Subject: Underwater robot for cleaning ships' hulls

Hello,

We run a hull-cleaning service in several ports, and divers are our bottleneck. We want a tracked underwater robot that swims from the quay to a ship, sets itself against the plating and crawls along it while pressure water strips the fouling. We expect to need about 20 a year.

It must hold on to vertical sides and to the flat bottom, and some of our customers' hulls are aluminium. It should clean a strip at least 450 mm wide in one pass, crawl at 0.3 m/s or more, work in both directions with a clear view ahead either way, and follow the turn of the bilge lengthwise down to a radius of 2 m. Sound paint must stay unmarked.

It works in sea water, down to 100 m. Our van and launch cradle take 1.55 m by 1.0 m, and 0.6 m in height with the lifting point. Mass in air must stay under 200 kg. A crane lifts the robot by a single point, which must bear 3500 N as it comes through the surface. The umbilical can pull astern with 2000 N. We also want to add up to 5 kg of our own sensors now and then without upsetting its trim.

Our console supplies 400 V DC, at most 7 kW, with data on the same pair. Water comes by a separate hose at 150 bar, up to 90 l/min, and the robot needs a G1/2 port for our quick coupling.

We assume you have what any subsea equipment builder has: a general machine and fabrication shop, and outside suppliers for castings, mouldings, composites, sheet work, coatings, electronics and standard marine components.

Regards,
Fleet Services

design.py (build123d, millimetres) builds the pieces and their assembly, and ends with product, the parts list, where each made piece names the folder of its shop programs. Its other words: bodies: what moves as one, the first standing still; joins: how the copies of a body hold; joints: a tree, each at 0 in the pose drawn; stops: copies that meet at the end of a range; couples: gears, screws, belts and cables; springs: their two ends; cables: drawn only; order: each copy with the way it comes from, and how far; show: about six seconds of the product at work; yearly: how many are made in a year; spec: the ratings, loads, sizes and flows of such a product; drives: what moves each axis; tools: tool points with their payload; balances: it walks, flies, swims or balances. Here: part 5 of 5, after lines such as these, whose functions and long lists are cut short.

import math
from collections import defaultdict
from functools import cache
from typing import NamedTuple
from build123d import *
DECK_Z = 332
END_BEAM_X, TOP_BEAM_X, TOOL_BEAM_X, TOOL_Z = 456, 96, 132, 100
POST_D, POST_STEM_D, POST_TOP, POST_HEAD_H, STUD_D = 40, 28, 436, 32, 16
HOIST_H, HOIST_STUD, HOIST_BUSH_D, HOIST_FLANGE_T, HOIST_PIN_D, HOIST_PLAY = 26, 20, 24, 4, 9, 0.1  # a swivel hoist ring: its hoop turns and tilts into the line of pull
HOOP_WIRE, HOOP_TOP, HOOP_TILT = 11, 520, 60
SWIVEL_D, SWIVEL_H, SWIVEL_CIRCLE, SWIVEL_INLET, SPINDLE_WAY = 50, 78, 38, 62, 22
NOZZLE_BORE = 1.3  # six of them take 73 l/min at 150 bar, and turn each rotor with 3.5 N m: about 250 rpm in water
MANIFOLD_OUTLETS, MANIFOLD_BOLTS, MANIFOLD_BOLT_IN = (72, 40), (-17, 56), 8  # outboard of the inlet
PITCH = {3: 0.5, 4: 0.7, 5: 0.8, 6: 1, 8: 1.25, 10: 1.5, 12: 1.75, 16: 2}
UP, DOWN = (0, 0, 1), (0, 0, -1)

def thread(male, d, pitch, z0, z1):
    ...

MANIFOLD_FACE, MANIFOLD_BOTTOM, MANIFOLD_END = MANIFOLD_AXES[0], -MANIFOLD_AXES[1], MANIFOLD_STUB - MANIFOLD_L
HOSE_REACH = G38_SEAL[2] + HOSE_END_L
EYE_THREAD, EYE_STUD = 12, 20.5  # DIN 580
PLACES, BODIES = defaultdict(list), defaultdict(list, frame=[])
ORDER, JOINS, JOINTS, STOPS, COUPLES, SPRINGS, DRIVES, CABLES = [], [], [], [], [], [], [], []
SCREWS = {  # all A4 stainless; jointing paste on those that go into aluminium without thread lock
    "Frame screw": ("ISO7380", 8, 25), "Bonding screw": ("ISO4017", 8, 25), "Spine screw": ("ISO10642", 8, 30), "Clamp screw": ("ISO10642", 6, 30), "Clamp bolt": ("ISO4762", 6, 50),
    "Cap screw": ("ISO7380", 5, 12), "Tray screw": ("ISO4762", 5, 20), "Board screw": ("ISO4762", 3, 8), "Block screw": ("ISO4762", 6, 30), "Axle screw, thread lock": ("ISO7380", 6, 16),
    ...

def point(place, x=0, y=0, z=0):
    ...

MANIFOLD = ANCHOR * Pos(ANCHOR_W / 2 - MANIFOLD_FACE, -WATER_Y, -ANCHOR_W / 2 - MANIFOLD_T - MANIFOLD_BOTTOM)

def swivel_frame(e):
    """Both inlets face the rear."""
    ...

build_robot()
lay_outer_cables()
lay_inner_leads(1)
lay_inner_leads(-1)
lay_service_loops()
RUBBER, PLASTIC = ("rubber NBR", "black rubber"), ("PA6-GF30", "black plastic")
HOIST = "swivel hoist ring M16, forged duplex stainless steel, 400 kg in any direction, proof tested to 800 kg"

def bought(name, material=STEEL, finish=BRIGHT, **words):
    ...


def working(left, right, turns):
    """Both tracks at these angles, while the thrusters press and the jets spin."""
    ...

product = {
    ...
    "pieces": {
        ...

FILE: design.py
        "Leak probe": bought("leak probe, ring of sensing tape", *PLASTIC, grams=4),
        "Anode": bought("zinc anode 100x36x20", "zinc", "zinc"),
        "Hoist bolt": bought(HOIST, threads=[thread(True, STUD_D, PITCH[STUD_D], 0, -HOIST_STUD)]),
        "Hoist swivel": bought(HOIST),
        "Lifting hoop": bought(HOIST),
        "Towing eye": bought("DIN 580 eye bolt M12 A4", threads=[thread(True, EYE_THREAD, PITCH[EYE_THREAD], 0, -EYE_STUD)]),
        "Stud nut": bought("ISO7040 M16"),
        "Stud washer": bought("ISO7089 M16"),
        "Clamp nut": bought("ISO7040 M6"),
        "Guide nut": bought("ISO4032 M10"),
        "Plug seal": bought("bonded seal M8, 8.7x14x1, A4 with an NBR lip"),
        "Cable clip": bought("P-clip for 7 mm cable, M5", *PLASTIC),
        "Tether clip": bought("P-clip for 10 mm cable, M5", *PLASTIC),
        "Hose clip": bought("P-clip for 14 mm hose, M5", *PLASTIC),
        "Lead saddle": bought("bonded cable tie mount with its tie", *PLASTIC),
        "Jack nut": bought("ISO4032 M10"),
        "Connector nut": bought("ISO4035 M12x1.5"),
        "Thrust washer": bought("ISO7089 M20"),
        "Pinion washer": bought("shaft end washer 6.4x22x3, hardened", "steel C45", "blackened steel"),
        "Serrated washer": bought("DIN 6798 A serrated washer 8.4 A4"),
        "Axle washer": bought("ISO 7093 large washer 6.4x18x1.6 A4"),
        **{name: bought(f"{standard} M{d}x{length}") for name, (standard, d, length) in SCREWS.items()}},
    "bodies": BODIES,
    "joins": JOINS,
    "joints": JOINTS,
    "stops": STOPS,
    "couples": COUPLES,
    "springs": SPRINGS,
    "drives": DRIVES,
    "balances": True,  # it swims, and six thrusters press it onto the hull
    "tools": [{"on": "End beam-1", "at": (END_BEAM_X, 0, DECK_Z), "payload_kg": 5}],  # an estimate, for added sensors: 3 kg in water, on the two threads under the slot and the spare connector
    # 400 V DC, 18 A: tether socket, rear cap, contactor, then the rear converters and by the link lead (9 A) the front ones; the auxiliary converter and the modem hang ahead of the contactor.
    # Earth: the tether's earth core has a screw of its own on the rear cap, and the link lead's joins both caps, which bear the bare trays; a strap from each end
    # bonds cap, tube and top beam, and with them side plates, tether anchor and anodes. The surface console has the breaker and the insulation monitor.
    # 48 V, 2 x 73 A: two converters in parallel on each power board, which feeds five thrusters (10 A, 11.5 at peak) and its end's track driver (10 A, 14 at peak)
    # through 15 A fuses, and a lamp pair (2 A). One lead to each gearmotor carries its three phases (10 A at peak) and its encoder.
    # 12 V, 5 A: auxiliary converter to the control board, which feeds the modem, the cameras and the spare connector behind it and the contactor's coil, and makes 5 V and 3.3 V.
    # CAN: control board to the rear track driver and to both power boards, and from there in each thruster's, lamp's and the front driver's lead.
    # The depth sensor and the rear leak probe end on the control board, and the front probe by two cores of the link lead on an input of its own; the cameras end on the modem.
    # No plug fits a socket of another kind: 400 V, 48 V, motor and 12 V each have their own shell or key.
    # On the control board the supply has a JST VH plug, coil, CAN and modem have XH plugs of 2, 3 and 4 pins, and the 3.3 V sensors have the smaller ZH.
    # Stop: the button on the surface console cuts tether and pump; without the link the control board drops the contactor, and with it all drives.
    # The unions' brakes hold the jet rotors under 800 rpm in air, so the jets work up to the waterline; the console unloads the pump when the thrusters stop pressing.
    # The guards close both sides, so the corner thrusters only run ahead, two at a time: 204 N of surge, about 2 knots, and 118 N of sway.
    "cables": CABLES,
    "order": ORDER,
    "show": [{"move": working(360, 360, 4), "seconds": 2.5, "steady": True},
             {"move": working(540, 180, 7), "seconds": 1.5, "steady": True},
             {"move": working(900, 540, 11), "seconds": 2.5, "steady": True}],
    "spec": {"grams": 150000,
             "volts": 400, "watts": 7000, "ip": 68, "depth_m": 100, "use": "underwater, sea water",
             "loads": [{"on": "Lifting hoop-1", "newtons": 3500, "way": UP, "at": (0, 0, HOOP_TOP - HOOP_WIRE)},  # 2 g, with the payload, in a lift through the surface
                       {"on": "Towing eye-1", "newtons": 2000, "way": (-1, 0, 0), "at": point(PLACES["Towing eye"][0], 0, 0, 45)}],
             "flows": [{"of": "sea water", "bar": 150, "in": point(MANIFOLD, MANIFOLD_FACE + 40), "out": point(MANIFOLD, 0, -MANIFOLD_OUTLETS[0], MANIFOLD_BOTTOM - HOSE_REACH + 3), "bore": 7},
                       {"of": "sea water", "bar": 150, "in": point(swivel_frame(1), 3 - SWIVEL_D / 2 - HOSE_REACH, 0, SWIVEL_INLET), "out": point(PLACES["Nozzle"][0], 0, 0, 6), "bore": NOZZLE_BORE - 0.1}]},
}
